Subject: Small picking robot for our rental fleet

Hello,

We rent automation to packers and assemblers by the season. We need a small four-axis delta picking robot with long arms, on its own stand, for lifting light parts off a belt. We would take about 300 a year. Units run two shifts, are jogged by beginners, and go out again days after they return. Our workshop has a bench and hand tools. It must be able to change worn parts or a failed drive and set the axis zeros again without a measuring machine.

The robot carries 0.5 kg, gripper included, at up to 10 g. The tool face must cover a circle 380 mm across at every height from 180 to 300 mm below the top of our pedestal, and return to a point within 0.05 mm. It must turn the part at least 300 degrees either way, at 2,500 deg/s or more. If power is cut, the gripper must not sink. After weeks unplugged, the robot must still know its position without a homing run.

Our pedestal has four M8 threads, 343 mm apart sideways and 100 mm front to back. The centre of the picking circle lies 259 mm in front of the middle of that pattern, and we keep the space below clear. Robots stand side by side on 600 mm centres and must never touch. Nothing may rise more than 620 mm above the pedestal. Two people lift the robot, so please stay under 28 kg. The sites are dry and indoors; IP20 is enough.

Our grippers need a 10 H7 pilot bore, four M3 threads on an 18 mm circle, and a 3 H7 dowel hole on the same circle. Our control cabinet has four 200 V three-phase servo amplifiers (1.6 A rated, 4.8 A peak), 24 V, 5 V, and one RS-485 channel per axis. Its cables arrive at the rear.

Regards,
Fleet engineering

**Design reasoning**

## What 10 g asks of the linkage

I allow 0.5 kg for the moving linkage beside the 0.5 kg load; its parts' masses must still be summed to confirm that. At 10 g that 1 kg needs about 100 N at the platform, in any direction, but 108 N straight up, where its weight adds to it. This is the load case for everything between the tool face and the motors.

Three arms pivot 110 mm from the centre. Each is 150 mm long and drives a pair of 405 mm rods. The platform's joints lie on a 40 mm radius. The platform covers 420 mm across from 344 to 470 mm below the pivots, and less below that. The stand's soles lie 182 mm below the pivots and the tool face 15.5 mm below the platform's middle, so the 380 mm circle is covered from 178 to 315 mm below the pedestal's top.

## Where the four motors go

| Choice | Alternative | At the workspace's limits | Decision |
|---|---|---|---|
| Wrist motor | On the platform | Motor set and brake add 508 g; 100 N then gives about 7 g | In the base, through a sliding shaft |
| Arm drives | Directly on the pivots | The tilted shaft sweeps to 75 mm from the axis there; a 70 mm reducer at 110 mm starts at 75 mm, which leaves no gap | In the base, 115 mm from the pivots, through links |
| Rods | 8 mm steel | About 0.2 kg more at the platform; 100 N gives 8.5 g | 6 mm steel |
| Spline nut | At the gimbal's centre | The shaft grows by 77 mm and hits the dome | Hung 77 mm lower in a sleeve |

With every motor in the base, no motor cable runs on the arms. All four motors are the same build, which suits a rental store.

## Torque at the arms

With the platform at the front rim, 420 mm below the pivots, a 100 N push to the rear puts 188 N into the rear rod pair. Its lever about the pivot is 124 mm: 188 × 0.124 = 23 N m. I limit each drive to 30 N m peak and 12 N m rated.

The motor gives 1.43 N m peak, and 50:1 makes that 71 N m before losses. The remainder accelerates the rotor and wave generator. Whether it suffices for 10 g must be worked out from their inertia and the reducer's losses; if not, motor or ratio must change. The duty cycle must be tested. At 6,000 rpm the arm turns at 720 deg/s.

Crank, link and short lever form a parallelogram with 50 mm levers. At the upper rim a front link comes within 19 degrees of dead centre, so its peak force is 30 / (0.050 × sin 19°) = 1,850 N. A link bearing pair should bear about 2,200 N static, which is a thin margin. So is the stress in the link, which bows 14 mm round the arm's hub: 1,850 × 14 / 101 mm³ + 1,850 / 55 mm² = 290 MPa. The bearings must be recalculated with their preload, and enlarged if they fall short.

At a front arm's hub the long lever is 8 mm thick and about 11.6 mm deep. In the arm's own plane it sees 26 N m / 180 mm³ = 144 MPa, reversing. The short lever is loaded harder: the link pulls 11 mm beside it and bends it sideways with 1,850 × 11 / 78 mm³, about 260 MPa. That is too much for cast aluminium, so the arms are 42CrMo4, hardened and tempered. Fatigue at the notches of arms and links is still to be worked out, and may ask for thicker sections. Each arm runs on a back-to-back pair of angular contact bearings.

## Rods that must not buckle or rattle

A solid 6 mm rod buckles at π² × 200,000 × 63.6 / 405² = 766 N. The rods of a pair are only 28 mm apart, so the platform's tilting moment loads them unevenly, and more so toward the lower rim. I estimate at most 350 N per rod if the controller gives the full 100 N only in the upper part of the workspace and 45 N below it. The 108 N straight up, given in the upper part only, makes this at most 350 × 1.08 = 378 N. Wider pairs would relieve the rods but widen every arm tip and the platform. They must be widened all the same, until 10 g holds over the whole 380 mm circle; the gap has to be worked out together with the arms' twist and the notches that the rear rods pass. The model that follows still has the 28 mm pairs; their gap must be settled before release.

Each of the twelve joints has a 9 mm steel ball between two slit acetal liners. An O-ring wedges the liners against the ball, so wear doesn't open into play. Two ties per pair stop the rods from spinning.

## Turning the tool through a moving shaft

A 17-tooth pinion drives a 136-tooth gear, 8:1. The gear turns a gimbal that holds the ball spline nut. The 5 mm shaft slides and tilts up to 24 degrees, and a universal joint turns the tool spindle. At 3,000 deg/s the motor runs at 4,000 rpm. It could give far more torque than the spline should carry, so the controller holds the wrist to 1.4 N m.

The shaft is 602 mm long. At the top of the workspace its buffer is still 55 mm below the dome.

## Making 300 a year

| Pieces | Material | Process and what it asks |
|---|---|---|
| Stand, base | Aluminium A356 | Sand cast, milled; draft, stock on seats |
| Arms, links, brackets, rod ends | 42CrMo4 | Investment cast, machined, hardened and tempered, nickel plated |
| Ball studs, link pins | 42CrMo4 | Turned, hardened and tempered, ground |
| Cranks | 42CrMo4 | Milled from tempered bar |
| Drive mounts, platform | 6061-T6, 7075-T6 | Milled; bearing or pilot seats bored with their registers |
| Motor housings | 6061-T6 | Turned; coaxial bores in one chucking |
| Rods | Stainless 420 | Sawn from ground bar, faced, drilled |
| Ball liners, encoder caps | Acetal, PC-ABS | Injection moulded; the numbers carry a tool |
| Covers | ABS | Vacuum formed; open shapes with draft |
| Gear pan | PA12 | Powder printed; no tool |
| Tie plates, retainer, clamp ring | Stainless 304 | Laser cut |

Motor sets, brakes, size 20 strain wave reducers, bearings, the ball spline and the connectors are bought.

## Power loss, leads and position

Each motor has a 0.4 N m spring-applied brake, which holds 20 N m at an arm. The platform and its load need only about 2 N m. Two AA cells keep the turn counters running while the robot is unplugged.

The motors' power leads end on one socket at the rear. The encoder leads meet on a junction board, and one lead goes on from there to a signal socket. Leads that cross the base's floor lie in saddles.

## Building it and opening it again

The base is dowelled to the stand. Pivots, arm drives, arms and links follow, then the wrist drive and its shaft. Electrics, platform, rods and the top cover close the build.

For service, an arm drive lifts out as a unit on four M6 screws, once the cover and its link are off; for the two front ones the wrist drive must come out first. A rod comes away by removing its ties and unscrewing its ball studs. Its joints are set and locked on the bench, so a worn rod is changed whole. A 3 mm gauge pin through crank and mount, or through wrist gear and housing, sets each zero.

## Check against the brief

| Target | Verdict |
|---|---|
| 380 mm circle, 180 to 300 mm below pedestal | Met: 178 to 315 mm |
| 0.5 kg at 10 g | Missed at the bottom: full force at the 380 mm rim ends 268 mm below the pedestal, and at 300 mm it covers only 287 mm across; 45 N elsewhere, about 4.6 g, or 3.6 g straight up, where the weight takes 1 g. Where the full force is allowed, the controller gives 108 N straight up, for 10 g that way too, if the motors' torque suffices |
| 0.05 mm repeatability | Not shown: wrist play and soft linkage come first, then a test |
| Wrist 300 degrees each way, 2,500 deg/s | Met: 360 degrees, 3,000 deg/s |
| No sinking without power | Met: 20 N m against about 2 N m |
| Position kept for weeks | To be tested: cell life |
| Two shifts, out again within days | Not shown: the life of liners, bearings, reducers and spline must be worked out, and a drive change timed |
| 600 mm centres | Met while the controller keeps the platform in its workspace: 520 mm swept, without the gripper. Gripper and part have 300 − 210 = 90 mm from the tool's axis, less the linkage's give; their size must be asked |
| 620 mm above pedestal | Met: 552 mm |
| Under 28 kg | Met: 23 kg |
| IP20 | To be tested: the base's floor has wide openings, so the motors' and sockets' own cases must give it |
| Pedestal, gripper, cabinet | Met: made to the given interfaces. Open: the low-cell warning also needs an analogue input in the cabinet, which the buyer must confirm |
| Workshop service | Met for drives, rods and zeros, with hand tools and a gauge pin; worn bearings in arms, links, platform, universal joint and gimbal need a press, so I supply all five as spares with bearings and pins already pressed in, the front arm in a left and a right version, the platform with its spindle and the gimbal with its ball spline, which go on with hand tools |

Weak spots remain:
- Only the controller keeps the platform inside its workspace. Beyond it a ball joint reaches its stop, or the shaft meets the floor's hole, which it clears by under 4 mm. With beginners jogging, that limit must be locked in the controller, under a password that only the workshop knows; this is still to be agreed with the buyer.
- The linkage is soft at the lower rim: I estimate 12 mm of give at 45 N. Wider rod pairs and stiffer arms must cut it, and the result be tested.
- The wrist gears have about 0.1 mm of play at a 68 mm radius, or 0.08 degrees. That is 0.05 mm at 34 mm from the axis, so a sprung split pinion or closer centres must take it up.

design.py (build123d, millimetres) builds the pieces and their assembly, and ends with product, the parts list, where each made piece names the folder of its shop programs. Its other words: bodies: what moves as one, the first standing still; joins: how the copies of a body hold; joints: a tree, each at 0 in the pose drawn; stops: copies that meet at the end of a range; loops: pins that close a linkage; couples: gears, screws, belts and cables; cables: drawn only; order: each copy with the way it comes from, and how far; show: about six seconds of the product at work; stands: false if it is held, hung or bolted down; mounted: what a wall, door or bench holds; part_of: the larger machine; yearly: how many are made in a year; spec: the ratings, loads, sizes and flows of such a product; drives: what moves each axis; tools: tool points with their payload. Part 1 of 4:

FILE: design.py
"""Small four-axis delta picking robot with long arms, on its stand."""
from collections import defaultdict
from functools import cache
from math import acos, atan2, cos, degrees, hypot, pi, radians, sin, sqrt, tan

from build123d import *

# Heights are measured from the plane of the three arm pivots.

# Linkage
PIVOT_R, ARM_L, ROD_L, PLATFORM_R, ROD_GAP = 110, 150, 405, 40, 28
LEVER_L, LEVER_LEAD = 50, 50  # the short lever stands 50 deg above the long one
LINK_L = 115
ARM_RANGE = (-24, 105)  # degrees below level, the ends of each arm by itself
# Radius and height of the platform. The controller keeps it inside this outline, also when one arm is jogged;
# there a ball joint leans 31 of its 32.5 deg, and the shaft tilts 25 deg.
WORKSPACE = [(210, -344), (210, -470), (170, -494)]
# The rods of a pair lie close together, so that their forces rise toward the lower rim. The controller drives the platform with 100 N (10 g with the rated load)
# inside this outline only (108 N straight up, against the weight), and with 45 N below it. No rod then has more than 378 N, against a buckling load of 766 N.
FULL_RATE = [(210, -344), (210, -420), (170, -450), (100, -494)]
PLATFORM_AT = (0, 79, -427)
WRIST_TURN = 25
# axis: bearing from +x, side of the disc, lead of the short lever, outward lean of the link
AXES = {"J1": (90, -1, 0, 38), "J2": (210, 1, LEVER_LEAD, -3), "J3": (330, -1, LEVER_LEAD, -3)}

# Housing
HULL_R, HULL_HALF, HULL_BACK, HULL_STRETCH, FRONT_R = 210, 194, 250, 75, 474
SKIRT_H, FLOOR_H, SEAM_H, BASE_WALL, FLOOR_T = 39, 53, 157, 6, 6
FLOOR_TOP = FLOOR_H + FLOOR_T
CORNER_DRAFT, FLAT_DRAFT, CAST_DRAFT = 2, 1.1, 2
CHIN_Y, CHIN_R, CHIN_SLOPE = 180, 369.5, 12
SKIRT_NOSE = (-52, -76)
RIB_Y, RIB_T = 60, 5
RIB_BOW_R = 65  # the rib bows round the shaft's sweep
SHAFT_HOLE_D = 110
PAD_H = 50
FLOOR_BOSSES, FLOOR_BOSS = [(-87, -115), (126, -140)], (13, 4)  # under the floor, in front of the brackets: diameter, height
COVER_WALL, COVER_DRAFT, SEAM_GAP, COVER_EDGE_R, DOME_BLEND_R = 2.4, 4, 0.3, 12, 7
SHOULDER = [(210, 157), (208.3, 190), (206, 221), (201.5, 239), (192, 254), (176, 265), (155, 271), (125, 275)]
BROW_H, BROW_R, BROW_SLOPE = 251, 20, 12
DOME = [(137, 255), (133.5, 276), (129.5, 293), (125.5, 305), (120, 317), (113, 328), (103.5, 339), (89.5, 350), (70, 359.5), (40, 367), (0, 370)]
COVER_SCREW_H, COVER_SCREW_ANGLE = 169, 34
CAMERA_PAD = (-35, -150, 70, 30)
BATTERY_BOX = (114, 80, 85, 54, 25)  # out along the right arm, across it, length, width, depth
BOARD_BOX = [(-32, 79), (-32, 139), (-129, 139), (-139, 79)]
BOARD_BOX_DEPTH, BOX_WALL, BOX_RIM = 43, 2, 7
BOARD_BOX_SCREWS = [(-85, 72), (-85, 146)]
BOARD_AT, BOARD_SIZE, BOARD_HOLES, STANDOFF_L = (-80, 109), (80, 42, 1.6), (72, 34), 30
PANEL_AT, PANEL_SIZE, POWER_AT, SIGNAL_AT = (70, 108), (86, 84, 1.5), -18, 22  # the sockets' places are measured down the plate
POWER_FLANGE, POWER_HOLES, POWER_CUTOUT = (80, 43, 4), (70, 32), (48, 35)  # of a size 6B bulkhead housing
EARTH_AT, BATTERY_HOLE = (112, 196), (114, 61)

# Stand
STAND_INNER, STAND_OUTER, STAND_BEND_R = [(177.5, -45), (141.5, 180), (138.5, 327)], [(194, -45), (154.5, 180), (150.5, 327)], 300
SOLE_H, FOOT_T, FOOT_X, FOOT_Y = -182, 17, 182, (200, 327)
STAND_SIDE = [(-45, 39), (-45, 6), (70, -54), (203, -103), (203, -170), (327, -170), (302, -105), (302, 39)]
STAND_EDGE_R = 3
STAND_WINDOW = [(-18, 6), (135, 6), (135, -61), (70, -33)]
STAND_BACK, BACK_WALL_Y, BACK_WALL_SAG, BACK_WALL_T, BACK_WALL_H = 302, 290, 13, 10, -12
LEDGE_W, LEDGE_H, BEAM_H, BEAM_Y = 10, 24, 18, 218
STAND_SEAM = (22.5, 1, 0.8)  # round the nose and the flank of each cheek: height, width, depth
BEAM_NOTCH = (36, 31, 276)  # for the rear rods: half widths at its mouth and its end, and that end
FOOT_BOLTS = [(s * 171.5, y) for s in (-1, 1) for y in (209, 309)]
STAND_BOLTS = [(s * x, y) for x, y in ((176.5, -36), (72, 231), (104, 228)) for s in (-1, 1)]
STAND_DOWELS = [(s * 88, 231) for s in (-1, 1)]
CHEEK_PAD, PLAQUE = (12, 40, 4), (96, 12, 0.8, -148)  # on each cheek above its foot, and on the back wall: width, height, rise, and the plaque's place
SHIELD_SIZE, SHIELD_H = (286, 56, 2), 9
SHIELD_BEND, SHIELD_ANGLE = 57, 6  # the back plate's wings follow the back wall forward
SHIELD_SCREWS = [(x, 29) for x in (-130, -45, 45, 130)]
SHIELD_TAP = (-64, 3)

# Arm, its pivot and its link
HUB_D, HUB_W, WEB_T, ARM_ROOT, ARM_TIP, TIP_D, TIP_W = 37, 17, 8, 12, 9, 10, 13
EYE_D, BOSS_W, LEVER_T, TAIL_L = 18, 9, 6.5, 25
PIVOT_BEARING, PIVOT_RIB = (15, 32, 9), (29, 1)  # the rib between the outer rings: bore, width
PIVOT_STACK, CLAMP_GAP = 2 * PIVOT_BEARING[2] + PIVOT_RIB[1], 0.3  # a seat ends that far short of the rings that are clamped on it
POST_AT, POST_W, POST_T, POST_BOSS_D, POST_BOSS_W = -15.5, 18.5, 8, 32, 9.5
POST_FOOT, POST_SCREW_X, POST_DOWEL = (48, 16, 6), 20, (12, 3)
POST_RELIEF = (10, 0.3)  # along the foot, which so stands on its two edges
PIVOT_SEAT_D, PIVOT_SCREW_R, PIVOT_FLANGE_T, DISC_D, DISC_T = 18, 12.5, 2.5, 21.5, 2
LINK_EYE_D, LINK_EYE_W, LINK_W, LINK_T, LINK_BOW, LINK_DISC_D = 19, 12, 11, 5, 14, 12.5
LINK_BEARING, LINK_SHIM = (8, 16, 5), (8.1, 10, 0.5)  # the shim is chosen so that the link lies square on both its pins
LINK_RIB = (14.4, LINK_EYE_W - 2 * LINK_BEARING[2])
LINK_AT = BOSS_W / 2 + LINK_SHIM[2] + LINK_EYE_W / 2
DISC_RELIEF, SPACER_RELIEF = 0.5, 0.25  # keep discs and spacers off the outer rings
PIN_D, PIN_HEAD = 10.5, (13, 1.2)  # the link pin's pressed part and its head

# Rods
BALL_D, STUD_COLLAR = 9, 7
STUD_NECK, NECK_R, STUD_M, STUD_THREAD, STUD_PILOT = 4.6, 0.8, 5, 6.3, (4, 1)
ROD_EYE_D, ROD_EYE_W, ROD_EYE_CROWN, ROD_LIP_D, ROD_WEB_T, ROD_WEB_L = 14, 6.4, 0.6, 8.9, 3.6, 11
LINER_W, LINER_GAP, LINER_SLIT, LINER_THREAD = 1.7, 0.4, 0.6, (11, 0.35, 2.1)  # the thread: size, pitch, depth
LINER_SPRING, LINER_SPRING_W = (8.5, 1), 0.75  # an O-ring under the eye's lip, and the width that it is squeezed to
LINER_D = LINER_THREAD[0] - LINER_THREAD[1]
LINER_POCKET = (2.4, 1.6, 0.4)  # sinks the gate's mark: diameter at its mouth and at its floor, depth
LINER_GATE = (0, (BALL_D + LINER_D) / 4)  # a quarter turn from the slit, where the rod's load doesn't bear
ROD_D, TIE_AT, SWELL_D, SWELL_W = 6, 44, 8, 7
ROD_END_L, ROD_BORE, SPIGOT_L = 51, 4.5, 16
ROD_PIN, ROD_PIN_AT = (1.5, 6), 10  # a spring pin through bar and spigot, that far from the shoulder
TIE_W, TIE_T, BUSH_D, BUSH_L, BUSH_BORE, BUSH_EDGE = 7.5, 1.5, 4, 7.3, 2.1, 0.15

# Platform and wrist
PLATFORM_D, PLATFORM_T, CAP_TOP = 42, 7, 8.3
RETAINER_D, RETAINER_SCREW_R = 39, 16.3
PLATFORM_PAD = (30, 22, 12)  # width, distance from the axis, half pitch of its two threads
SPINDLE_BEARING, SPINDLE_BEARING_H = (17, 26, 5), -2.5
FLANGE_D, FLANGE_H, FLANGE_PILOT, FLANGE_PCD = 25, -15.5, 10, 18  # pilot and threads
HUB_FLANGE_D, HUB_TOP, HUB_SCREW_R = 23, 10.5, 6.3
CROSS_H, CROSS_W, CROSS_T, CROSS_BOSS_D = 38.5, 11.6, 8, 4.2
YOKE_W, YOKE_GAP, YOKE_OUT, YOKE_BASE, YOKE_NECK, YOKE_L, YOKE_NECK_D = 11, 15.4, 19.6, 11, 15, 22, 12
CROSS_BEARING, CROSS_FLANGE = (3, 7, 3), (8.1, 0.8)
CROSS_SEAT_D, CROSS_SUNK = 6.99, CROSS_BEARING[2] - CROSS_FLANGE[1]
SPLINE_D, SPLINE_START = 5, 13
# The nut hangs low in its sleeve, so that the shaft is short. Its buffer meets the dome only 55 above the workspace, where the brakes alone stop 1 m/s in 33;
# its collar, which keeps it in the nut while the rods are off, lies beyond the arms' full stretch.
SPLINE_L, COLLAR, BUFFER_L = 602, (10, 6), 3
NUT_DROP, NUT_SLEEVE_D, NUT_SHOULDER = 77, 16, (8, 2)  # the nut's middle below the gimbal's; bore and width of the shoulder above it
YOKE_PIN, YOKE_PIN_AT, YOKE_FLOAT = (2, 12), 16.8, 0.1  # a spring pin through each yoke's neck and the shaft in it, and the room under the neck
GIMBAL_H, NUT_D, NUT_L, KEYWAY = 160, 12, 20, (1.2, 2.5, 8)
GIMBAL_PIN_D, GIMBAL_HEAD, GIMBAL_HEAD_AT, GIMBAL_RECESS_D = 4, (5.5, 1.2), 4.8, 6
INNER_D, INNER_W, MIDDLE_BORE, MIDDLE_D, MIDDLE_W = 20, 14, 26, 35, 10
SLEEVE_BEARING, SLEEVE_BORE, SLEEVE_COLLAR, SLEEVE_TOP, GEAR_SCREW_R = (45, 58, 7), 38, 5, 19, 20
MODULE, GEAR_TEETH, PINION_TEETH, GEAR_W, BACKLASH = 1, 136, 17, 6, 0.05
GEAR_CENTRES = MODULE * (GEAR_TEETH + PINION_TEETH) / 2
DECK_T, BARREL_D, CLAMP_D, CLAMP_SCREW_R, CLAMP_T = 8, 73, 76, 32.8, 2
SLEEVE_END = SLEEVE_COLLAR + SLEEVE_BEARING[2]
DECK_H = GIMBAL_H + SLEEVE_END - CLAMP_GAP - DECK_T
PILLARS, PILLAR_D, PILLAR_PILOT = [(-62, 56), (62, 56), (0, -120)], 15, 2
PAN_H, PAN_WALL, PAN_ROOM, PAN_LIP, PAN_SCREW_R, PAN_LUG_D, LID_T, LID_BORE = 15.5, 2, 2.5, (1.5, 4), 77.5, 9, 1.5, 72  # the case of the wrist gears

# Drives
REDUCER_D, REDUCER_L, REDUCER_SCREW_R, OUTPUT_D, OUTPUT_SCREW_R, OUTPUT_BORE, REDUCER_RATIO = 70, 29, 31.5, 46, 17, 20, 50
CRANK_T, CRANK_HUB_D, CRANK_SPIGOT = BOSS_W, 46, 2.2
RING_GAP, MOTOR_GROOVE = 0.8, (56, 1.5)  # room of the 1 mm O-rings; middle diameter and width of the groove round the motor's pilot
MOUNT_D, MOUNT_WEB, MOUNT_RIM, SEAT_DROP = 78, 12, 6, 26
MOUNT_EAR, MOUNT_EAR_IN, MOUNT_EAR_W, MOUNT_EAR_T, MOUNT_SCREW_X, MOUNT_SCREW_GAP, MOUNT_DOWEL_X = 56, 33, 32, 10, 48, 18, 38
GREASE_PORTS, GREASE_AT = (75, 165), -4.5  # one fills the reducer while the other vents it
# An axis is mastered with a 3 mm gauge pin: through the crank into its mount, or through the wrist gear into its housing.
MASTER_D, MASTER_R, MASTER_DROP, WRIST_MASTER = 3, 38.5, 30, 45
REDUCER_AT = BOSS_W / 2 - CRANK_T - 1 - REDUCER_L
MOTOR_D, MOTOR_L, MOTOR_PILOT, MOTOR_PILOT_L, MOTOR_SCREW_R = 58, 75, 50, 5, 35
MOTOR_FLANGE = (60, 79, 6)  # across flats, across corners, thickness
MOTOR_BEARING, FRONT_SEAT, FRONT_WALL, PRELOAD_GAP, BEARING_FLOAT = (8, 22, 7), 12, 14.5, 1, 0.5
CIRCLIP, CIRCLIP_GROOVE = (18, 23, 1), 1.1  # DIN 472 22 x 1 as it lies in its groove, behind the front bearing
SEAL, SEAL_SLEEVE, WEEP_D = (12, 19, 5), (8, 12, 12.5), 2.5
STATOR_D, STATOR_BORE, STATOR_STEP, STACK_L, WINDING_L, WINDING_AIR = 48, 28, 0.5, 30, 4, 3  # the air lies between the windings and the housing
STACK_AT = -FRONT_WALL - WINDING_AIR - WINDING_L
BRAKE_D, BRAKE_L, BRAKE_SCREW_R = 42, 12, 14
END_T, END_SPIGOT, END_SCREW_R = 8, 2, 26.5
SHAFT_STEP, SHAFT_TIP, SHAFT_END_D, SHAFT_FLAT = 8, 22, 6, 2.5
ENCODER_D, ENCODER_GAP, ENCODER_SCREW_R, PCB_T = 44, 3.2, 19.2, 1.6
CAP_D, CAP_L, CAP_WALL, CAP_DRAFT, CAP_HOLE_AT, SOCKET_AT = 48, 17, 1.6, 1.5, 8, -58.25
MOTOR_BACK = -MOTOR_L - END_T

# Threads: pitch, clearance hole, head diameter, key
THREADS = {2: (0.4, 2.4, 3.8, 1.5), 2.5: (0.45, 2.9, 4.5, 2), 3: (0.5, 3.4, 5.5, 2.5), 4: (0.7, 4.5, 7, 3), 5: (0.8, 5.5, 8.5, 4), 6: (1, 6.6, 10, 5), 8: (1.25, 9, 13, 6)}
SLIP, PRESS, TIGHT = 0.04, 0.02, 0.01  # on the diameter: a slip fit, a pressed pin, an N7 bearing seat
EDGE_BREAK = 0.4  # on the milled edges of stand and base that a hand meets; cut but not drawn

# Blind threads, dowel holes and counterbores: size, depth
STAND_THREAD, SHIELD_THREAD, MOUNT_THREAD, PILLAR_THREAD = (6, 10.5), (4, 8), (6, 14), (5, 12)
PIVOT_THREAD, LINK_THREAD, GEAR_THREAD, CLAMP_THREAD = (3, 8), (3, 7), (2.5, 5), (3, 7)
MOTOR_THREAD, END_THREAD, ENCODER_THREAD, SHAFT_THREAD = (4, 7.5), (2.5, 6), (2, 5), (3, 7)
POST_THREAD, REDUCER_THREAD, GREASE_THREAD, PULLER_THREAD = (5, 11.5), (3, 7), (5, 6.5), (2.5, 3)
RETAINER_THREAD, PAD_THREAD, HUB_THREAD, TOOL_THREAD = (2, 5), (2.5, 4), (2, 4), (3, 6)
STAND_SEAT, BASE_SEAT, MOUNT_SEAT, POST_SEAT, TOOL_SEAT = (6 - PRESS, 8), (3 - PRESS, 5), (3 + PRESS, 4), (3 + PRESS, 3), (3, 5)
MASTER_SEAT, M5_HEAD, BRAKE_HEAD = (MASTER_D, 5), (9.5, 6.2), (5, 2)
CLOCK_PIN = (2, 6)  # the dowels that clock the wrist gear and the spindle's hub
CLOCK_SEAT, CLOCK_HOLE_D = (CLOCK_PIN[0], 4), CLOCK_PIN[0] + PRESS  # H7 for the m6 dowel, and the hole that slips over it

SPRING_WASHER = (4.1, 7, 1.2)  # DIN 7980 for M4, drawn closed and flat
LOW, HIGH = (Align.CENTER, Align.CENTER, Align.MIN), (Align.CENTER, Align.CENTER, Align.MAX)
FLIP = Rot(180, 0, 0)


def slope(angle):
    return tan(radians(angle))


def polar(r, angle):
    return (r * cos(radians(angle)), r * sin(radians(angle)))


def ring(r, count, start=0):
    return [polar(r, start + 360 * k / count) for k in range(count)]


def corners(w, h, x=0, y=0):
    return [(x + i * w / 2, y + j * h / 2) for i in (-1, 1) for j in (-1, 1)]


# Screw circles
PIVOT_SCREWS, HUB_SCREWS = ring(PIVOT_SCREW_R, 4), ring(HUB_SCREW_R, 6, 30)
TOOL_SCREWS, GEAR_SCREWS, CLAMP_SCREWS = ring(FLANGE_PCD / 2, 4, 45), ring(GEAR_SCREW_R, 4, 45), ring(CLAMP_SCREW_R, 4)
REDUCER_SCREWS, OUTPUT_SCREWS, MOTOR_SCREWS = ring(REDUCER_SCREW_R, 12), ring(OUTPUT_SCREW_R, 8, 22.5), ring(MOTOR_SCREW_R, 4, 45)
END_SCREWS, CAP_SCREWS, BRAKE_SCREWS, ENCODER_SCREWS = ring(END_SCREW_R, 4, 45), ring(END_SCREW_R, 2), ring(BRAKE_SCREW_R, 3, 90), ring(ENCODER_SCREW_R, 2)
GEAR_DOWEL, HUB_DOWEL = (GEAR_SCREW_R, 0), (HUB_SCREW_R, 0)  # both on the side of the tool face's dowel
PAN_SCREWS = [polar(PAN_SCREW_R, angle) for angle in (90, 242, 298)]
POWER_SCREWS, PANEL_SCREWS = corners(*POWER_HOLES, 0, POWER_AT), [(s * POWER_HOLES[0] / 2, PANEL_SIZE[1] / 2 - 6) for s in (-1, 1)]


def section(points, plane=Plane.XZ):
    """A closed outline through (r, z) points; a third number chamfers that corner."""
    path = []
    for before, here, after in zip([points[-1], *points], points, [*points[1:], points[0]]):
        at = Vector(*here[:2])
        path += [at + (Vector(*other[:2]) - at).normalized() * here[2] for other in (before, after)] if len(here) > 2 else [at]
    with BuildSketch(plane) as sketch:
        with BuildLine():
            Polyline(*path, close=True)
        make_face()
    return sketch.sketch


def thread_depths(d, depth):
    """Tap drill, and how deep it goes for a blind thread."""
    return d - THREADS[d][0], depth + 3 * THREADS[d][0]


@cache
def tapped(d, depth):
    """A blind thread with its drilled end, from z = 0 down."""
    core, deep = thread_depths(d, depth)
    with BuildPart() as tool:
        revolve(section([(0, 0), (d / 2, 0), (d / 2, -depth), (core / 2, -depth), (core / 2, -deep), (0, -deep - 0.3 * core)]), Axis.Z)
    return tool.part


@cache
def reamed(d, depth, past=1):
    """A blind dowel hole from z = 0 down, drilled that far past the reamer's end."""
    core = round(d) - 0.2
    with BuildPart() as tool:
        revolve(section(list(dict.fromkeys([(0, 0), (d / 2, 0), (d / 2, -depth), (core / 2, -depth), (core / 2, -depth - past), (0, -depth - past - 0.3 * core)]))), Axis.Z)
    return tool.part


def bearing_seat(bore, width, rib=None):
    """The bore for one bearing, or for two with a rib (bore, width) between their outer rings."""
    r = bore / 2
    half = ([(rib[0] / 2, rib[1] / 2), (r, rib[1] / 2)] if rib else []) + [(r, width / 2 - 0.3), (r + 0.3, width / 2), (0, width / 2)]
    return section([*[(r, -z) for r, z in half[::-1]], *half])


def near(vertices, *points):
    return [min(vertices, key=lambda v: hypot(v.X - x, v.Y - y)) for x, y in points]


def sharp(sketch):
    """The corners of an outline that are not yet rounded."""
    ways = lambda v: [edge.tangent_at(Vector(v)) for edge in sketch.edges() if edge.distance_to(v) < 1e-6]
    return [v for v in sketch.vertices() if ways(v)[0].cross(ways(v)[-1]).length > 0.05]


def arm_frame(axis):
    """At an arm's pivot: x outward, z along the pivot toward the disc."""
    bearing, side = AXES[axis][:2]
    return Plane(polar(PIVOT_R, bearing), x_dir=polar(1, bearing), z_dir=polar(side, bearing + 90))


def arm_point(axis, out, across, height=0):
    return arm_frame(axis).from_local_coords((out, 0, across)) + Vector(0, 0, height)


def crank_centre(axis):
    """Outward of and above the pivot: crank, link and short lever form a parallelogram."""
    return polar(LINK_L, 90 - AXES[axis][3])


def on_floor(axis, out, across, height):
    """A level place over an arm, with x outward."""
    return Pos(arm_point(axis, out, across, height)) * Rot(0, 0, AXES[axis][0])


MOUNT_MIDDLE = MOUNT_RIM - MOUNT_EAR_W / 2
MOUNT_SEATS, MOUNT_DOWELS = [[on_floor(axis, crank_centre(axis)[0] + s * x, REDUCER_AT + MOUNT_MIDDLE, crank_centre(axis)[1] - SEAT_DROP) for axis in AXES for s in (-1, 1)]
                             for x in ((MOUNT_EAR + MOUNT_EAR_IN) / 2, MOUNT_DOWEL_X)]
MOUNT_SCREWS = [on_floor(axis, x, y, crank_centre(axis)[1] - SEAT_DROP) for axis in AXES for x, y in corners(2 * MOUNT_SCREW_X, MOUNT_SCREW_GAP, crank_centre(axis)[0], REDUCER_AT + MOUNT_MIDDLE)]
POST_BOLTS = [tuple(arm_point(axis, 0, POST_AT))[:2] for axis in AXES]  # from inside the base into each bracket's web
POST_SCREWS = [arm_point(axis, s * POST_SCREW_X, POST_AT, PAD_H) for axis in AXES for s in (-1, 1)]
POST_DOWELS = [arm_point(axis, s * POST_DOWEL[0], POST_AT + s * POST_DOWEL[1], PAD_H) for axis in AXES for s in (-1, 1)]
BATTERY_PLACE = on_floor("J3", BATTERY_BOX[0] - PIVOT_R, BATTERY_BOX[1], FLOOR_H)
BATTERY_BOX_SCREWS = [(s * (BATTERY_BOX[2] / 2 + BOX_RIM), 0) for s in (-1, 1)]
BATTERY_SCREWS = [(s * 33, -4) for s in (-1, 1)]
BOX_SCREWS = [(BATTERY_PLACE * Pos(p)).position for p in BATTERY_BOX_SCREWS + BATTERY_SCREWS] + [Vector(*p, FLOOR_H) for p in BOARD_BOX_SCREWS + corners(*BOARD_HOLES, *BOARD_AT)]
SADDLES = [Pos(x, y, FLOOR_TOP) * Rot(0, 0, turn) for x, y, turn in ((20, 100, -90), (2, 74, 90))] + [on_floor(axis, -24, -70, FLOOR_TOP) for axis in ("J2", "J3")]
SADDLE_SCREW = (17, 0)
SADDLE_SCREWS = [(place * Pos(SADDLE_SCREW)).position for place in SADDLES]
CAMERA_SCREWS = [(CAMERA_PAD[0] + s * 25, CAMERA_PAD[1]) for s in (-1, 1)]
COVER_SCREWS = [Plane(Vector(0, y, COVER_SCREW_H) + Vector(*polar(HULL_R - (COVER_SCREW_H - SEAM_H) * slope(3), a)), z_dir=(*polar(1, a), slope(3))).location
                for y, a in ((0, -COVER_SCREW_ANGLE), (0, 180 + COVER_SCREW_ANGLE), (HULL_STRETCH, 45), (HULL_STRETCH, 135))]


def stretched(profile):
    """An (r, z) profile turned about the axis in front, and about a second axis at the back."""
    with BuildPart() as body:
        revolve(profile, Axis((0, 0, 0), (0, 0, -1)), 180)
        extrude(profile + profile.mirror(Plane.YZ), HULL_STRETCH, dir=(0, 1, 0))
        revolve(Pos(0, HULL_STRETCH) * profile, Axis((0, HULL_STRETCH, 0), (0, 0, 1)), 180)
    return body.part


def rounded(points, radius, *which, plane=Plane.XZ):
    """A closed outline with some of its corners rounded."""
    with BuildSketch() as sketch:
        add(section(points, Plane.XY))
        if radius:
            fillet(near(sketch.vertices(), *[points[k] for k in which]), radius)
    return plane * sketch.sketch


def flats(inset, low, high, draft):
    """The two side flats and the back, leaning out by the draft as they rise."""
    grow = lambda h: (h - SEAM_H) * slope(draft) - inset
    with BuildPart() as body:
        extrude(section([(s * (HULL_HALF + grow(h)), h) for s, h in ((-1, low), (1, low), (1, high), (-1, high))]), 400, both=True)
        extrude(section([(-400, low), (HULL_BACK + grow(low), low), (HULL_BACK + grow(high), high), (-400, high)], Plane.YZ), 400, both=True, mode=Mode.INTERSECT)
    return body.part


def front_turn(profile, y):
    """An (r, z) profile turned about an upright axis at y, with its seam at the back."""
    return Pos(0, y) * Rot(0, 0, 90) * revolve(profile, Axis.Z, mode=Mode.PRIVATE)


@cache
def tub(low, high):
    """The outer body of the base."""
    cone = lambda r, at, draft: section([(0, low - 1), (r + (low - 1 - at) * slope(draft), low - 1), (r + (high + 1 - at) * slope(draft), high + 1), (0, high + 1)])
    with BuildPart() as body:
        add(stretched(cone(HULL_R, SEAM_H, CORNER_DRAFT)))
        add(flats(0, low, high, FLAT_DRAFT), mode=Mode.INTERSECT)
        add(front_turn(cone(FRONT_R, SEAM_H, FLAT_DRAFT), FRONT_R - HULL_HALF), mode=Mode.INTERSECT)
        add(front_turn(cone(CHIN_R, FLOOR_H, CHIN_SLOPE), CHIN_Y), mode=Mode.INTERSECT)
    return body.part


@cache
def tub_room():
    """The room inside the base, from its floor up past the seam."""
    inset = BASE_WALL - 20 * slope(CORNER_DRAFT)
    with BuildPart() as room:
        with BuildSketch(Plane.XY.offset(SEAM_H + 20)) as plan:
            SlotCenterPoint((0, HULL_STRETCH / 2), (0, HULL_STRETCH), 2 * (HULL_R - inset))
            with Locations((0, HULL_BACK - inset + 1)):
                Rectangle(2 * (HULL_HALF - inset + 1), 600, align=(Align.CENTER, Align.MAX), mode=Mode.INTERSECT)
            with Locations((0, FRONT_R - HULL_HALF)):
                Circle(FRONT_R - inset - 1, mode=Mode.INTERSECT)
            fillet(plan.vertices(), 100)
        extrude(amount=SEAM_H + 20 - FLOOR_TOP, dir=(0, 0, -1), taper=CORNER_DRAFT)
        fillet(room.faces().sort_by(Axis.Z)[0].edges(), 5)
    return room.part


def inside_of(points, inset):
    """The points of a curve that runs up and inward, moved that far to its inside."""
    ways = [(Vector(*b) - Vector(*a)).normalized() for a, b in zip([points[0], *points], [*points[1:], points[-1]])]
    return [(r - inset * way.Y * (r > 0), z + inset * way.X) for (r, z), way in zip(points, ways)]


def creases(part):
    """The edges above the seam at which two faces meet at an angle."""
    sides = defaultdict(list)
    for face in part.faces():
        for edge in face.edges():
            sides[edge].append(face.normal_at(edge @ 0.5))
    return [edge for edge, normals in sides.items() if (edge @ 0.5).Z > SEAM_H + 1 and normals[0].get_angle(normals[-1]) > 2]


@cache
def hood(inset, low=SEAM_H):
    """The body of the top cover, that far inside its skin."""
    shoulder, dome = inside_of(SHOULDER, inset), inside_of(DOME, inset)
    shoulder[0], foot = (HULL_R - inset, SEAM_H), (HULL_R - inset + (SEAM_H - low + 1) * slope(3), low - 1)
    with BuildSketch(Plane.XZ) as side:
        with BuildLine():
            Spline(*shoulder[1:], tangents=[polar(1, 93), polar(1, 174)])
            Polyline(shoulder[-1], (0, shoulder[-1][1]), (0, low - 1), foot, shoulder[1])
        make_face()
    brow = (FRONT_R - inset - (BROW_H - SEAM_H) * slope(COVER_DRAFT), BROW_H - 0.8 * inset)
    with BuildSketch(Plane.XZ) as front:
        Polygon((0, low - 2), (FRONT_R - inset + (SEAM_H - low + 2) * slope(COVER_DRAFT), low - 2), brow, (0, brow[1] + brow[0] * slope(BROW_SLOPE)), align=None)
        fillet(near(front.vertices(), brow), BROW_R - inset)
    with BuildSketch(Plane.XZ) as crown:
        with BuildLine():
            Spline(*dome, tangents=[polar(1, 99), (-1, 0)])
            Polyline(dome[-1], (0, dome[0][1] - 15), (dome[0][0], dome[0][1] - 15), dome[0])
        make_face()
    with BuildPart() as body:
        add(stretched(side.sketch))
        add(flats(inset, low, 400, -COVER_DRAFT), mode=Mode.INTERSECT)
        add(front_turn(front.sketch, FRONT_R - HULL_HALF), mode=Mode.INTERSECT)
        add(front_turn(crown.sketch, 0))
        fillet([edge for edge in creases(body.part) if hypot((edge @ 0.5).X, (edge @ 0.5).Y) > DOME[0][0] + 10], COVER_EDGE_R - inset)
        fillet([edge for edge in creases(body.part) if hypot((edge @ 0.5).X, (edge @ 0.5).Y) < DOME[0][0]], DOME_BLEND_R + inset)
    return body.part


@cache
def make_top_cover():
    with BuildPart() as cover:
        add(hood(0, SEAM_H + SEAM_GAP))
        add(hood(COVER_WALL, SEAM_H - 5), mode=Mode.SUBTRACT)
        with Locations(*COVER_SCREWS):
            Cylinder(THREADS[3][1] / 2, 10, mode=Mode.SUBTRACT)
    return cover.part


def box_body(outline, depth, inset):
    """The bulge of an under cover, that far inside its skin; its rim lies on z = 0."""
    with BuildPart() as body:
        with BuildSketch(Plane.XY.offset(1)) as plan:
            Polygon(*outline, align=None)
            fillet(plan.vertices(), 12)
            if inset:
                offset(amount=-inset)
        extrude(amount=depth + 1 - inset, dir=(0, 0, -1), taper=3)
        fillet(body.faces().sort_by(Axis.Z)[0].edges(), 7 - inset)
    return body.part


def box_rim(outline, screws):
    with BuildSketch() as rim:
        Polygon(*outline, align=None)
        fillet(rim.vertices(), 12)
        offset(amount=BOX_RIM - 2)
        with Locations(*screws):
            Circle(5.5)
        fillet([v for v in rim.vertices() if any(abs(hypot(v.X - x, v.Y - y) - 5.5) < 0.01 for x, y in screws) and len({e.geom_type for e in rim.edges() if e.distance_to(v) < 1e-6}) == 2], 2.5)
    return rim.sketch


def under_cover(outline, depth, screws):
    with BuildPart() as cover:
        add(box_body(outline, depth, 0))
        split(bisect_by=Plane.XY, keep=Keep.BOTTOM)
        extrude(box_rim(outline, screws), BOX_WALL, dir=(0, 0, -1))
        add(box_body(outline, depth, BOX_WALL), mode=Mode.SUBTRACT)
        with Locations(*screws):
            Cylinder(THREADS[3][1] / 2, 10, mode=Mode.SUBTRACT)
    return cover.part


BATTERY_OUTLINE = [corners(*BATTERY_BOX[2:4])[k] for k in (0, 2, 3, 1)]


@cache
def make_battery_cover():
    return under_cover(BATTERY_OUTLINE, BATTERY_BOX[4], BATTERY_BOX_SCREWS)


@cache
def make_board_cover():
    return under_cover(BOARD_BOX, BOARD_BOX_DEPTH, BOARD_BOX_SCREWS)


def boss(d, top, root):
    """A round cast boss, d across at its free end."""
    with BuildPart() as body:
        revolve(section([(0, top), (d / 2, top), (d / 2 + abs(top - root) * slope(CAST_DRAFT), root), (0, root)]), Axis.Z)
    return body.part


def pad(w, d, free, root):
    """An oblong cast pad, w by d at its free face."""
    with BuildPart() as body:
        with BuildSketch(Plane.XY.offset(root)):
            grow = 2 * abs(free - root) * slope(CAST_DRAFT)
            RectangleRounded(w + grow, d + grow, 4 + grow / 2)
        extrude(amount=abs(free - root), dir=(0, 0, free - root), taper=CAST_DRAFT)
    return body.part


# Openings in the floor: place, length, width. Those of the front links are milled from the brackets' feet outward, since the link pins' heads swing into them.
OPENING_R, LINK_OPENING = 5, (72, 42)
LINK_OPENINGS = [on_floor(axis, LINK_OPENING[0] / 2, POST_AT + (POST_FOOT[1] + LINK_OPENING[1]) / 2, 0) for axis in ("J2", "J3")]
FLOOR_OPENINGS = [
    (on_floor("J1", 85, 12, 0), 100, 44),  # link and crank of the rear arm
    (on_floor("J1", crank_centre("J1")[0], -25, 0), 60, 46),  # its reducer
    (Pos(BOARD_AT), 62, 26)]  # leads to the junction board
NOTCH_W, NOTCH_H = 46, 76  # for the rear elbow
PANEL_FRAME = Plane((PANEL_AT[0], HULL_BACK - (SEAM_H - PANEL_AT[1]) * slope(FLAT_DRAFT), PANEL_AT[1]), x_dir=(1, 0, 0), z_dir=(0, 1, -slope(FLAT_DRAFT)))
PANEL_WINDOW = (54, 76, 5)
CLAMP_HOLES, CLAMP_HOLE_D = [(-160, 110), (160, 110), (-95, -135)], 8  # hold the casting on the mill
RIB_TOP, SEAT_PAD, BOLT_BOSS_D = 175, (24, MOUNT_EAR_W + 2), 14


def cross_rib():
    with BuildSketch() as rib:
        Circle(RIB_BOW_R + RIB_T)
        with Locations((0, RIB_Y)):
            Rectangle(2 * HULL_R, HULL_R, align=(Align.CENTER, Align.MAX), mode=Mode.SUBTRACT)
            Rectangle(2 * HULL_R, RIB_T)
        Circle(RIB_BOW_R, mode=Mode.SUBTRACT)
    return rib.sketch


@cache
def base_body(stock=0):
    """The base from outside, solid, with stock on the faces that are milled."""
    with BuildPart() as base:
        add(tub(SKIRT_H - stock, SEAM_H))
        nose = SKIRT_NOSE[0] + 5 * (SKIRT_NOSE[0] - SKIRT_NOSE[1]) / (FLOOR_H - SKIRT_H)
        extrude(section([(-250, SKIRT_H - 5), (nose, SKIRT_H - 5), (SKIRT_NOSE[1], FLOOR_H), (-250, FLOOR_H)], Plane.YZ), 250, both=True, mode=Mode.SUBTRACT)
        with BuildSketch(Plane.XY.offset(SKIRT_H - 3)) as recess:  # leaves the skirt with its four feet, and a cross rib
            Polygon(*[(s * x, y) for s in (1, -1) for x, y in [(168, -100), (168, -12), (185, -12), (185, 140), (160, 190), (124, 219), (48, 219), (48, 241)][::s]], align=None)
            add(cross_rib(), mode=Mode.SUBTRACT)
            fillet(recess.vertices(), 6)
        hollow = extrude(amount=FLOOR_H - SKIRT_H + 3, taper=CAST_DRAFT, mode=Mode.PRIVATE)
        add([pocket.fillet(3, pocket.faces().sort_by(Axis.Z)[-1].edges()) for pocket in hollow.solids()], mode=Mode.SUBTRACT)
        for axis in AXES:
            with Locations(on_floor(axis, 0, POST_AT, 0)):
                add(pad(POST_FOOT[0] + 2, POST_FOOT[1] + 1, PAD_H - stock, FLOOR_H + 1))
        with Locations(CAMERA_PAD[:2]):
            add(pad(*CAMERA_PAD[2:], PAD_H - stock, FLOOR_H + 1))
        with Locations(*FLOOR_BOSSES):
            add(boss(FLOOR_BOSS[0], FLOOR_H - FLOOR_BOSS[1], FLOOR_H + 1))
    return base.part


@cache
def base_inserts(stock=0):
    """The ribs and bosses that stand in the base."""
    ribs = []
    for place in COVER_SCREWS:  # they rise into the cover and take its screws
        face = lambda h: (COVER_SCREW_H - h) * slope(3) - COVER_WALL
        rib = extrude(section([(face(SEAM_H), SEAM_H), (face(RIB_TOP), RIB_TOP), (-11, RIB_TOP), (-15, FLOOR_TOP - 1), (-6, FLOOR_TOP - 1)]), 5, both=True, mode=Mode.PRIVATE)
        ribs.append(Pos(place.position.X, place.position.Y) * Rot(0, 0, degrees(atan2(place.z_axis.direction.Y, place.z_axis.direction.X))) * rib)
    return (ribs + [seat * pad(*SEAT_PAD, stock, FLOOR_TOP - 1 - seat.position.Z) for seat in MOUNT_SEATS]
            + [Pos(p) * boss(PILLAR_D + 2, DECK_H + PILLAR_PILOT + stock, FLOOR_TOP - 1) for p in PILLARS] + [Pos(p) * boss(BOLT_BOSS_D, FLOOR_TOP + 1 + stock, FLOOR_TOP - 1) for p in (EARTH_AT, *STAND_BOLTS, *POST_BOLTS)])


@cache
def base_openings(stock=0):
    """The holes in the floor, and the notch and the window in the back."""
    with BuildPart() as holes:
        with Locations((0, 0, FLOOR_H)):
            Cylinder(SHAFT_HOLE_D / 2, SEAM_H - FLOOR_H, align=LOW)
        with BuildSketch(Plane.XY.offset(FLOOR_H)):
            for place, length, width in FLOOR_OPENINGS:
                with Locations(place):
                    RectangleRounded(length, width, OPENING_R)
        extrude(amount=FLOOR_T + 4)
        with BuildSketch(Plane.XY.offset(PAD_H - stock)):
            with Locations(*LINK_OPENINGS):
                RectangleRounded(*[size - 2 * stock for size in LINK_OPENING], OPENING_R)
        extrude(amount=FLOOR_TOP + 4 - PAD_H + stock)
        with BuildSketch(Plane.XZ.offset(-218)):
            with Locations((1, NOTCH_H - 30)):
                RectangleRounded(NOTCH_W, 60, 6)
        extrude(amount=-50)
        with BuildSketch(PANEL_FRAME):
            RectangleRounded(*PANEL_WINDOW)
        extrude(amount=14, both=True)
    return holes.part


BATTERY_LEAD = arm_point("J3", BATTERY_HOLE[0] - PIVOT_R, BATTERY_HOLE[1])


@cache
def make_base():
    with BuildPart() as base:
        add(base_body())
        add(tub_room(), mode=Mode.SUBTRACT)
        add(base_inserts())
        add(base_openings(), mode=Mode.SUBTRACT)
        with Locations(*MOUNT_SCREWS):
            add(tapped(*MOUNT_THREAD), mode=Mode.SUBTRACT)  # at the rear drive's low seats they break through the floor
        with Locations(*MOUNT_DOWELS):
            add(reamed(*BASE_SEAT, 0), mode=Mode.SUBTRACT)
        with Locations(*[(x, y, DECK_H) for x, y in PILLARS]):
            add(revolve(section([(PILLAR_D / 2 - SLIP, 0), (12, 0), (12, 3), (PILLAR_D / 2 - SLIP, 3)]), Axis.Z, mode=Mode.PRIVATE), mode=Mode.SUBTRACT)
            with Locations((0, 0, PILLAR_PILOT)):
                add(tapped(*PILLAR_THREAD), mode=Mode.SUBTRACT)
        for d, points in ((THREADS[6][1], STAND_BOLTS), (THREADS[5][1], POST_BOLTS), (4, [EARTH_AT, *CAMERA_SCREWS, *POST_SCREWS]), (3, BOX_SCREWS + SADDLE_SCREWS), (CLAMP_HOLE_D, [BATTERY_LEAD, *CLAMP_HOLES]),
                          (3 - PRESS, POST_DOWELS), (6 + PRESS, STAND_DOWELS)):
            with Locations(*[(*tuple(p)[:2], SKIRT_H) for p in points]):
                Cylinder(d / 2, FLOOR_TOP + 2 - SKIRT_H, align=LOW, mode=Mode.SUBTRACT)
        with BuildSketch(PANEL_FRAME):
            with Locations(*POWER_SCREWS, *PANEL_SCREWS):
                Circle(2)
        extrude(amount=-12, mode=Mode.SUBTRACT)
        with Locations(*COVER_SCREWS):
            Cylinder(1.5, 14, align=HIGH, mode=Mode.SUBTRACT)
    return base.part


@cache
def stand_cheek(top):
    """One side of the stand: a bent wall with a window, its edges rounded."""
    with BuildPart() as cheek:
        with BuildSketch(Plane.YZ) as side:
            Polygon(*[(y, top if h == SKIRT_H else h) for y, h in STAND_SIDE], align=None)
            for k, radius in ((1, 6), (2, 200), (3, 30), (6, 60)):
                fillet(near(side.vertices(), STAND_SIDE[k]), radius)
            Polygon(*STAND_WINDOW[::-1], align=None, mode=Mode.SUBTRACT)
            for corner, radius in zip(STAND_WINDOW, (6, 8, 8, 200)):
                fillet(near(side.vertices(), corner), radius)
        extrude(amount=200)
        extrude(rounded([*STAND_INNER, *STAND_OUTER[::-1]], STAND_BEND_R, 1, 4, plane=Plane.XY), 200, both=True, mode=Mode.INTERSECT)
        flanks = [face for face in cheek.faces() if abs(face.normal_at().X) > 0.9]
        rims = [edge for face in flanks for edge in face.edges() if sum(edge in other.edges() for other in flanks) == 1]
        fillet([edge for edge in rims if STAND_SIDE[4][1] + 1 < edge.center().Z < top - 1 and edge.center().Y < BEAM_Y], STAND_EDGE_R)
    return cheek.part


@cache
def stand_casting(stock=0):
    """The stand as cast, with stock on its top and its soles."""
    top, sole = SKIRT_H + stock, SOLE_H - stock
    (nose, front), (bend, middle), (tail, back) = STAND_INNER
    with BuildPart() as stand:
        add(stand_cheek(top))
        ledge = [(nose - LEDGE_W, front + 0.5), (bend - LEDGE_W, middle), (bend - LEDGE_W - 2, BEAM_Y + 5), (bend + 5, BEAM_Y + 5), (bend + 5, middle), (nose + 5, front + 0.5)]
        extrude(rounded(ledge, 4, 0, plane=Plane.XY.offset(LEDGE_H)), top - LEDGE_H, dir=(0, 0, 1))
        extrude(section([(BEAM_NOTCH[0], BEAM_Y), (145, BEAM_Y), (145, STAND_BACK), (0, STAND_BACK), (0, BEAM_NOTCH[2]), BEAM_NOTCH[1:]], Plane.XY.offset(BEAM_H)), top - BEAM_H, dir=(0, 0, 1))
        with BuildSketch(Plane.XY.offset(SOLE_H + 1)) as web:
            with BuildLine():
                for y in (BACK_WALL_Y, BACK_WALL_Y + BACK_WALL_T):
                    TangentArc((0, y), (145, y - BACK_WALL_SAG), tangent=(1, 0))
                for x, y in ((0, BACK_WALL_Y), (145, BACK_WALL_Y - BACK_WALL_SAG)):
                    Line((x, y), (x, y + BACK_WALL_T))
            make_face()
            with Locations((144.8, BACK_WALL_Y - BACK_WALL_SAG + BACK_WALL_T / 2)):
                Rectangle(10, 30)
            fillet(near(web.vertices(), *[(139, BACK_WALL_Y - BACK_WALL_SAG + y) for y in (1, BACK_WALL_T + 1)]), 7)
        wall = extrude(amount=BACK_WALL_H - SOLE_H - 1)
        add(Pos(0, -PLAQUE[2]) * wall & Pos(0, BACK_WALL_Y, PLAQUE[3]) * Box(PLAQUE[0], BACK_WALL_T, PLAQUE[1], mode=Mode.PRIVATE))
        wing = [(SHIELD_BEND, STAND_BACK), (FOOT_X, STAND_BACK - (FOOT_X - SHIELD_BEND) * slope(SHIELD_ANGLE)), (FOOT_X, STAND_BACK)]
        extrude(section(wing, Plane.XY.offset(SHIELD_H - SHIELD_SIZE[1] / 2 - 2)), SHIELD_SIZE[1] + 10, dir=(0, 0, 1), mode=Mode.SUBTRACT)
        fillet([e for e in stand.edges() if abs(e.center().Z - LEDGE_H) < 0.01 and e.center().Y < BEAM_Y and stand_cheek(top).distance_to(e @ 0.5) < 1e-4], 5)
        height, width, depth = STAND_SEAM
        layer = stand_cheek(top) & Pos(0, 0, height) * Box(800, 800, width, mode=Mode.PRIVATE)
        add(layer - Pos(-depth, depth) * layer, mode=Mode.SUBTRACT)
        foot = [(bend - 1, FOOT_Y[0]), (FOOT_X, FOOT_Y[0]), (FOOT_X, back), (tail - 0.5, back)]
        extrude(section(foot, Plane.XY.offset(sole)), SOLE_H + FOOT_T - sole, dir=(0, 0, 1))
        with Locations((0, FOOT_Y[0] + 7, SOLE_H + FOOT_T)):
            add(extrude(section([(148, -1), (163, -1), (148, 15)]), 88, dir=(0, 1, 0), mode=Mode.PRIVATE))
        with Locations((bend + CHEEK_PAD[0] / 2, STAND_SIDE[4][0], SOLE_H + FOOT_T - 1)):
            Box(CHEEK_PAD[0], 2 * CHEEK_PAD[2], CHEEK_PAD[1] + 1, align=LOW)
        mirror(about=Plane.YZ)
    return stand.part

SHIELD_FRAME = Plane((0, STAND_BACK, SHIELD_H), x_dir=(-1, 0, 0), z_dir=(0, 1, 0))


def on_shield(x, y):
    """Where a point of the back plate's blank lies once its wings are bent."""
    flat = max(-SHIELD_BEND, min(x, SHIELD_BEND))
    return Pos(flat, y) * Rot(0, SHIELD_ANGLE * ((x > flat) - (x < flat)), 0) * Pos(x - flat, 0)


SHIELD_HOLES = [on_shield(x, h - SHIELD_H) for x, h in SHIELD_SCREWS]


@cache
def make_stand():
    with BuildPart() as stand:
        add(stand_casting())
        with Locations(*[(x, y, SOLE_H) for x, y in FOOT_BOLTS]):
            Cylinder(THREADS[8][1] / 2, FOOT_T, align=LOW, mode=Mode.SUBTRACT)
        with Locations(*[(x, y, SKIRT_H) for x, y in STAND_BOLTS[:2]]):
            add(tapped(*STAND_THREAD), mode=Mode.SUBTRACT)
        with Locations(*[(x, y, BEAM_H) for x, y in STAND_BOLTS[2:]]):
            Cylinder(3, SKIRT_H - BEAM_H, align=LOW, mode=Mode.SUBTRACT)
        with Locations(*[(x, y, SKIRT_H) for x, y in STAND_DOWELS]):
            add(reamed(*STAND_SEAT), mode=Mode.SUBTRACT)
        with Locations(*[SHIELD_FRAME.location * place for place in SHIELD_HOLES]):
            add(tapped(*SHIELD_THREAD), mode=Mode.SUBTRACT)
    return stand.part


@cache
def back_plate_blank():
    with BuildPart() as plate:
        with BuildSketch():
            RectangleRounded(*SHIELD_SIZE[:2], 4)
            with Locations(*[(x, h - SHIELD_H) for x, h in SHIELD_SCREWS]):
                Circle(THREADS[4][1] / 2, mode=Mode.SUBTRACT)
        extrude(amount=SHIELD_SIZE[2])
    return plate.part


@cache
def make_back_plate():
    width, height, thickness = SHIELD_SIZE
    with BuildPart() as plate:
        with BuildSketch(Plane.XZ):
            with BuildLine():
                FilletPolyline(*[(x, z) for x, _, z in [on_shield(x, 0).position for x in (-width / 2, -SHIELD_BEND, SHIELD_BEND, width / 2)]], radius=thickness)
                offset(amount=thickness, side=Side.LEFT)
            make_face()
        extrude(amount=height / 2, both=True)
        fillet([e for e in plate.edges().filter_by(GeomType.LINE) if abs(e.center().X) > width / 2 - 2 and e.length < height], 4)
        for d, points in ((THREADS[4][1], SHIELD_HOLES), (3, [on_shield(*SHIELD_TAP)])):
            with Locations(*points):
                Cylinder(d / 2, 4 * thickness, mode=Mode.SUBTRACT)
    return plate.part


@cache
def make_connector_plate():
    with BuildPart() as plate:
        with BuildSketch():
            RectangleRounded(*PANEL_SIZE[:2], 4)
            with Locations(*POWER_SCREWS, *PANEL_SCREWS):
                Circle(THREADS[4][1] / 2, mode=Mode.SUBTRACT)
            with Locations((0, POWER_AT)):
                RectangleRounded(*POWER_CUTOUT, 2, mode=Mode.SUBTRACT)
            with Locations((0, SIGNAL_AT)):
                Circle(10.1, mode=Mode.SUBTRACT)  # for the M20 x 1.5 thread of an M23 panel socket
        extrude(amount=PANEL_SIZE[2])
    return plate.part


@cache
def arm_casting(lead):
    """An arm as cast, solid: the long lever along x, the link's boss that many degrees above it."""
    with BuildPart() as arm:
        long_lever = section([(0, -ARM_ROOT / 2), (ARM_L, -ARM_TIP / 2), (ARM_L, ARM_TIP / 2), (0, ARM_ROOT / 2)], Plane.XY)
        with BuildSketch() as web:
            add(long_lever)
            Polygon((0, -7), (0, 7), (4 - TAIL_L, 4), (4 - TAIL_L, -4), align=None)
            with Locations((4 - TAIL_L, 0)):
                Circle(4)
            Circle(HUB_D / 2 - 0.5)
            fillet(near(web.vertices(), polar(HUB_D / 2, -17), polar(HUB_D / 2, 17)), 8)
            if not lead:  # the rear arm's boss lies in the long lever, and blends into both its edges
                with Locations((LEVER_L, 0)):
                    Circle(EYE_D / 2)
                fillet(near(web.vertices(), *corners(EYE_D / 2, EYE_D / 2, LEVER_L, 0)), 8)
        extrude(amount=WEB_T / 2, both=True)
        chamfer([e for e in arm.edges().filter_by(Plane.XY) if e.length > 60], 0.6)
        if lead:
            with BuildSketch() as web:  # the short lever is thinner, and leaves a step along the long one
                add(long_lever)
                Polygon((0, -8), (LEVER_L, -5), (LEVER_L, 5), (0, 8), align=None, rotation=lead)
                fillet(near(web.vertices(), polar(15, lead / 2)), 11)
                Circle(HUB_D / 2 - 0.5)
                with Locations(polar(LEVER_L, lead)):
                    Circle(EYE_D / 2 - 0.5)
                fillet(near(web.vertices(), polar(HUB_D / 2, lead + 20), *[polar(LEVER_L - 7, lead + s * 7) for s in (-1, 1)]), 8)
            extrude(amount=LEVER_T / 2, both=True)
        Cylinder(HUB_D / 2, HUB_W)
        with Locations(polar(LEVER_L, lead)):
            Cylinder(EYE_D / 2, BOSS_W)
        with Locations((ARM_L, 0)):
            Cylinder(TIP_D / 2, TIP_W)
        fillet([e for e in arm.edges().filter_by(GeomType.CIRCLE) if abs(e.center().Z) > HUB_W / 2 - 0.1], 0.8)
        fillet([e for e in arm.edges().filter_by(GeomType.CIRCLE) if abs(e.radius - HUB_D / 2) + abs(abs(e.center().Z) - WEB_T / 2) < 0.01], 1.5)
        if lead:
            fillet([e for e in arm.edges().filter_by(GeomType.CIRCLE) if abs(e.radius - EYE_D / 2) + abs(abs(e.center().Z) - LEVER_T / 2) < 0.01], 1)
    return arm.part


PIN_SEAT_D, PIN_BACK = PIN_D - 0.03, -BOSS_W / 2


def arm(lead):
    with BuildPart() as piece:
        add(arm_casting(lead))
        revolve(bearing_seat(PIVOT_BEARING[1] - TIGHT, HUB_W, PIVOT_RIB), Axis.Z, mode=Mode.SUBTRACT)
        with Locations(polar(LEVER_L, lead)):
            Cylinder(PIN_SEAT_D / 2, BOSS_W, mode=Mode.SUBTRACT)
        with Locations((ARM_L, 0)):
            Cylinder(STUD_M / 2, TIP_W, mode=Mode.SUBTRACT)  # M5 for both ball studs
    return piece.part


@cache
def make_front_arm():
    return arm(LEVER_LEAD)


@cache
def make_rear_arm():
    return arm(0)


@cache
def link_casting():
    with BuildPart() as link:
        with BuildSketch():
            with BuildLine():
                for s in (-1, 1):
                    ThreePointArc((0, s * LINK_W / 2), (LINK_L / 2, s * LINK_W / 2 - LINK_BOW), (LINK_L, s * LINK_W / 2))
                for x in (0, LINK_L):
                    Line((x, -LINK_W / 2), (x, LINK_W / 2))
            make_face()
        extrude(amount=LINK_T / 2, both=True)
        fillet(link.edges().filter_by(GeomType.CIRCLE), 0.8)
        with Locations((0, 0), (LINK_L, 0)):
            Cylinder(LINK_EYE_D / 2, LINK_EYE_W, rotation=(0, 0, 90))
        fillet([e for e in link.edges() if e.length < 2 * LINK_W and e.bounding_box().size.Z < LINK_T], 1.5)  # the bar blends into its eyes
        fillet([e for e in link.edges() if abs(e.center().Z) > LINK_EYE_W / 2 - 0.1], 0.5)
    return link.part


@cache
def make_drive_link():
    with BuildPart() as link:
        add(link_casting())
        with Locations((0, 0), (LINK_L, 0)):
            add(revolve(bearing_seat(LINK_BEARING[1] - TIGHT, LINK_EYE_W, LINK_RIB), Axis.Z, mode=Mode.PRIVATE), mode=Mode.SUBTRACT)
    return link.part


POST_TOP = Plane((0, PAD_H, 0), x_dir=(1, 0, 0), z_dir=(0, 1, 0))


@cache
def post_casting(stock=0):
    """The pivot bracket as cast: the pivot along z, the flange at +y."""
    with BuildPart() as post:
        with BuildSketch() as web:
            Circle(POST_BOSS_D / 2 - 0.5)
            Rectangle(POST_W, PAD_H - 3, align=(Align.CENTER, Align.MIN))
            with Locations((0, PAD_H - 3)):
                Rectangle(POST_FOOT[0] - 4, 5.9)
            fillet(near(web.vertices(), *[(s * POST_W / 2, 12) for s in (-1, 1)]), 8)
            fillet(near(web.vertices(), *[(s * POST_W / 2, PAD_H - 6) for s in (-1, 1)]), 4)
        extrude(amount=POST_T / 2, both=True)
        Cylinder(POST_BOSS_D / 2, POST_BOSS_W + 2 * stock)
        with BuildSketch(POST_TOP.offset(stock)):
            SlotOverall(*POST_FOOT[:2])
        extrude(amount=-POST_FOOT[2] - stock)
        fillet([e for e in post.edges() if abs(abs(e.center().Z) - POST_T / 2) < 0.01 and abs(e.center().X) < 0.01], 0.6)
    return post.part


@cache
def make_pivot_bracket():
    with BuildPart() as post:
        add(post_casting())
        Cylinder(PIVOT_SEAT_D / 2, POST_BOSS_W, mode=Mode.SUBTRACT)
        with Locations(*PIVOT_SCREWS):
            Cylinder(1.5, POST_BOSS_W, mode=Mode.SUBTRACT)
        with BuildSketch(POST_TOP):
            with Locations(*[(s * POST_SCREW_X, 0) for s in (-1, 1)]):
                Circle(THREADS[4][1] / 2)
        extrude(amount=-POST_FOOT[2], mode=Mode.SUBTRACT)
        with Locations(POST_TOP):
            Box(POST_FOOT[0], *POST_RELIEF, align=HIGH, mode=Mode.SUBTRACT)
            add(tapped(*POST_THREAD), mode=Mode.SUBTRACT)
        with Locations(*[POST_TOP.location * Pos(i * POST_DOWEL[0], j * POST_DOWEL[1]) for i, j in corners(2, 2)]):
            add(reamed(*POST_SEAT), mode=Mode.SUBTRACT)
    return post.part


PIVOT_BACK, DISC_PILOT = POST_AT - POST_BOSS_W / 2, 1
PIVOT_END, JOURNAL_R = PIVOT_STACK / 2 - DISC_PILOT - CLAMP_GAP, (PIVOT_BEARING[0] - TIGHT) / 2  # g6: the inner rings slide on, and the disc clamps them
PIVOT_SHAFT = [(0, PIVOT_BACK - PIVOT_FLANGE_T), (POST_BOSS_D / 2 - 0.3, PIVOT_BACK - PIVOT_FLANGE_T, 0.3), (POST_BOSS_D / 2 - 0.3, PIVOT_BACK), ((PIVOT_SEAT_D - SLIP) / 2, PIVOT_BACK),
               ((PIVOT_SEAT_D - SLIP) / 2, -PIVOT_STACK / 2, 0.3), (JOURNAL_R, -PIVOT_STACK / 2), (JOURNAL_R, PIVOT_END, 0.5), (0, PIVOT_END)]


@cache
def make_pivot_shaft():
    with BuildPart() as shaft:
        revolve(section(PIVOT_SHAFT), Axis.Z)
        with Locations((0, 0, PIVOT_END)):
            add(tapped(*PIVOT_THREAD), mode=Mode.SUBTRACT)
        with Locations(*[(x, y, PIVOT_BACK) for x, y in PIVOT_SCREWS]):
            Cylinder(THREADS[3][1] / 2, PIVOT_FLANGE_T, align=HIGH, mode=Mode.SUBTRACT)
    return shaft.part


def spacer_section(bore, land, rib):
    """A spacer between two inner rings, ground to the width of the rib between the outer ones, so that the matched pair has its preload.
    Only its land bears; its thin rim keeps it in the middle of the rib until the shaft enters."""
    r, rim, width = (bore + SLIP) / 2, rib[0] / 2 - 0.2, rib[1]
    return [(r, 0), (land / 2, 0), (land / 2, SPACER_RELIEF), (rim, SPACER_RELIEF), (rim, width - SPACER_RELIEF), (land / 2, width - SPACER_RELIEF), (land / 2, width), (r, width)]


PIVOT_LAND, LINK_LAND = 19, LINK_SHIM[1]  # what bears on the inner rings
PIVOT_SPACER, LINK_SPACER = spacer_section(PIVOT_BEARING[0], PIVOT_LAND, PIVOT_RIB), spacer_section(LINK_BEARING[0], LINK_LAND, LINK_RIB)


@cache
def make_pivot_spacer():
    with BuildPart() as spacer:
        revolve(section(PIVOT_SPACER), Axis.Z)
    return spacer.part


@cache
def make_link_spacer():
    with BuildPart() as spacer:
        revolve(section(LINK_SPACER), Axis.Z)
    return spacer.part


def disc_section(outside, land, pilot=0):
    """A retaining disc; only its land bears, and its pilot enters the inner ring."""
    bore = THREADS[3][1] / 2
    nose = [(bore, -DISC_PILOT), (pilot / 2, -DISC_PILOT, 0.2), (pilot / 2, 0)] if pilot else [(bore, 0)]
    return [*nose, (land / 2, 0), (land / 2, DISC_RELIEF), (outside / 2, DISC_RELIEF), (outside / 2, DISC_T, 0.4), (bore, DISC_T)]


PIVOT_DISC, LINK_DISC = disc_section(DISC_D, PIVOT_LAND, PIVOT_BEARING[0] - SLIP), disc_section(LINK_DISC_D, LINK_LAND)


@cache
def make_pivot_disc():
    with BuildPart() as disc:
        revolve(section(PIVOT_DISC), Axis.Z)
    return disc.part


@cache
def make_link_disc():
    with BuildPart() as disc:
        revolve(section(LINK_DISC), Axis.Z)
    return disc.part


# The pin is pressed in from behind, up to its head. The inner rings slide on (g6), and the disc clamps them on the pin's shoulder.
LINK_OUT, LINK_PIN_R = LINK_AT + LINK_EYE_W / 2, (LINK_BEARING[0] - TIGHT) / 2
LINK_END = LINK_OUT - CLAMP_GAP
LINK_PIN = [(0, PIN_BACK - PIN_HEAD[1]), (PIN_HEAD[0] / 2, PIN_BACK - PIN_HEAD[1], 0.3), (PIN_HEAD[0] / 2, PIN_BACK), (PIN_D / 2, PIN_BACK), (PIN_D / 2, BOSS_W / 2, 0.3), (LINK_PIN_R, BOSS_W / 2),
            (LINK_PIN_R, LINK_END, 0.3), (0, LINK_END)]


@cache
def make_link_pin():
    with BuildPart() as pin:
        revolve(section(LINK_PIN), Axis.Z)
        with Locations((0, 0, LINK_END)):
            add(tapped(*LINK_THREAD), mode=Mode.SUBTRACT)
    return pin.part
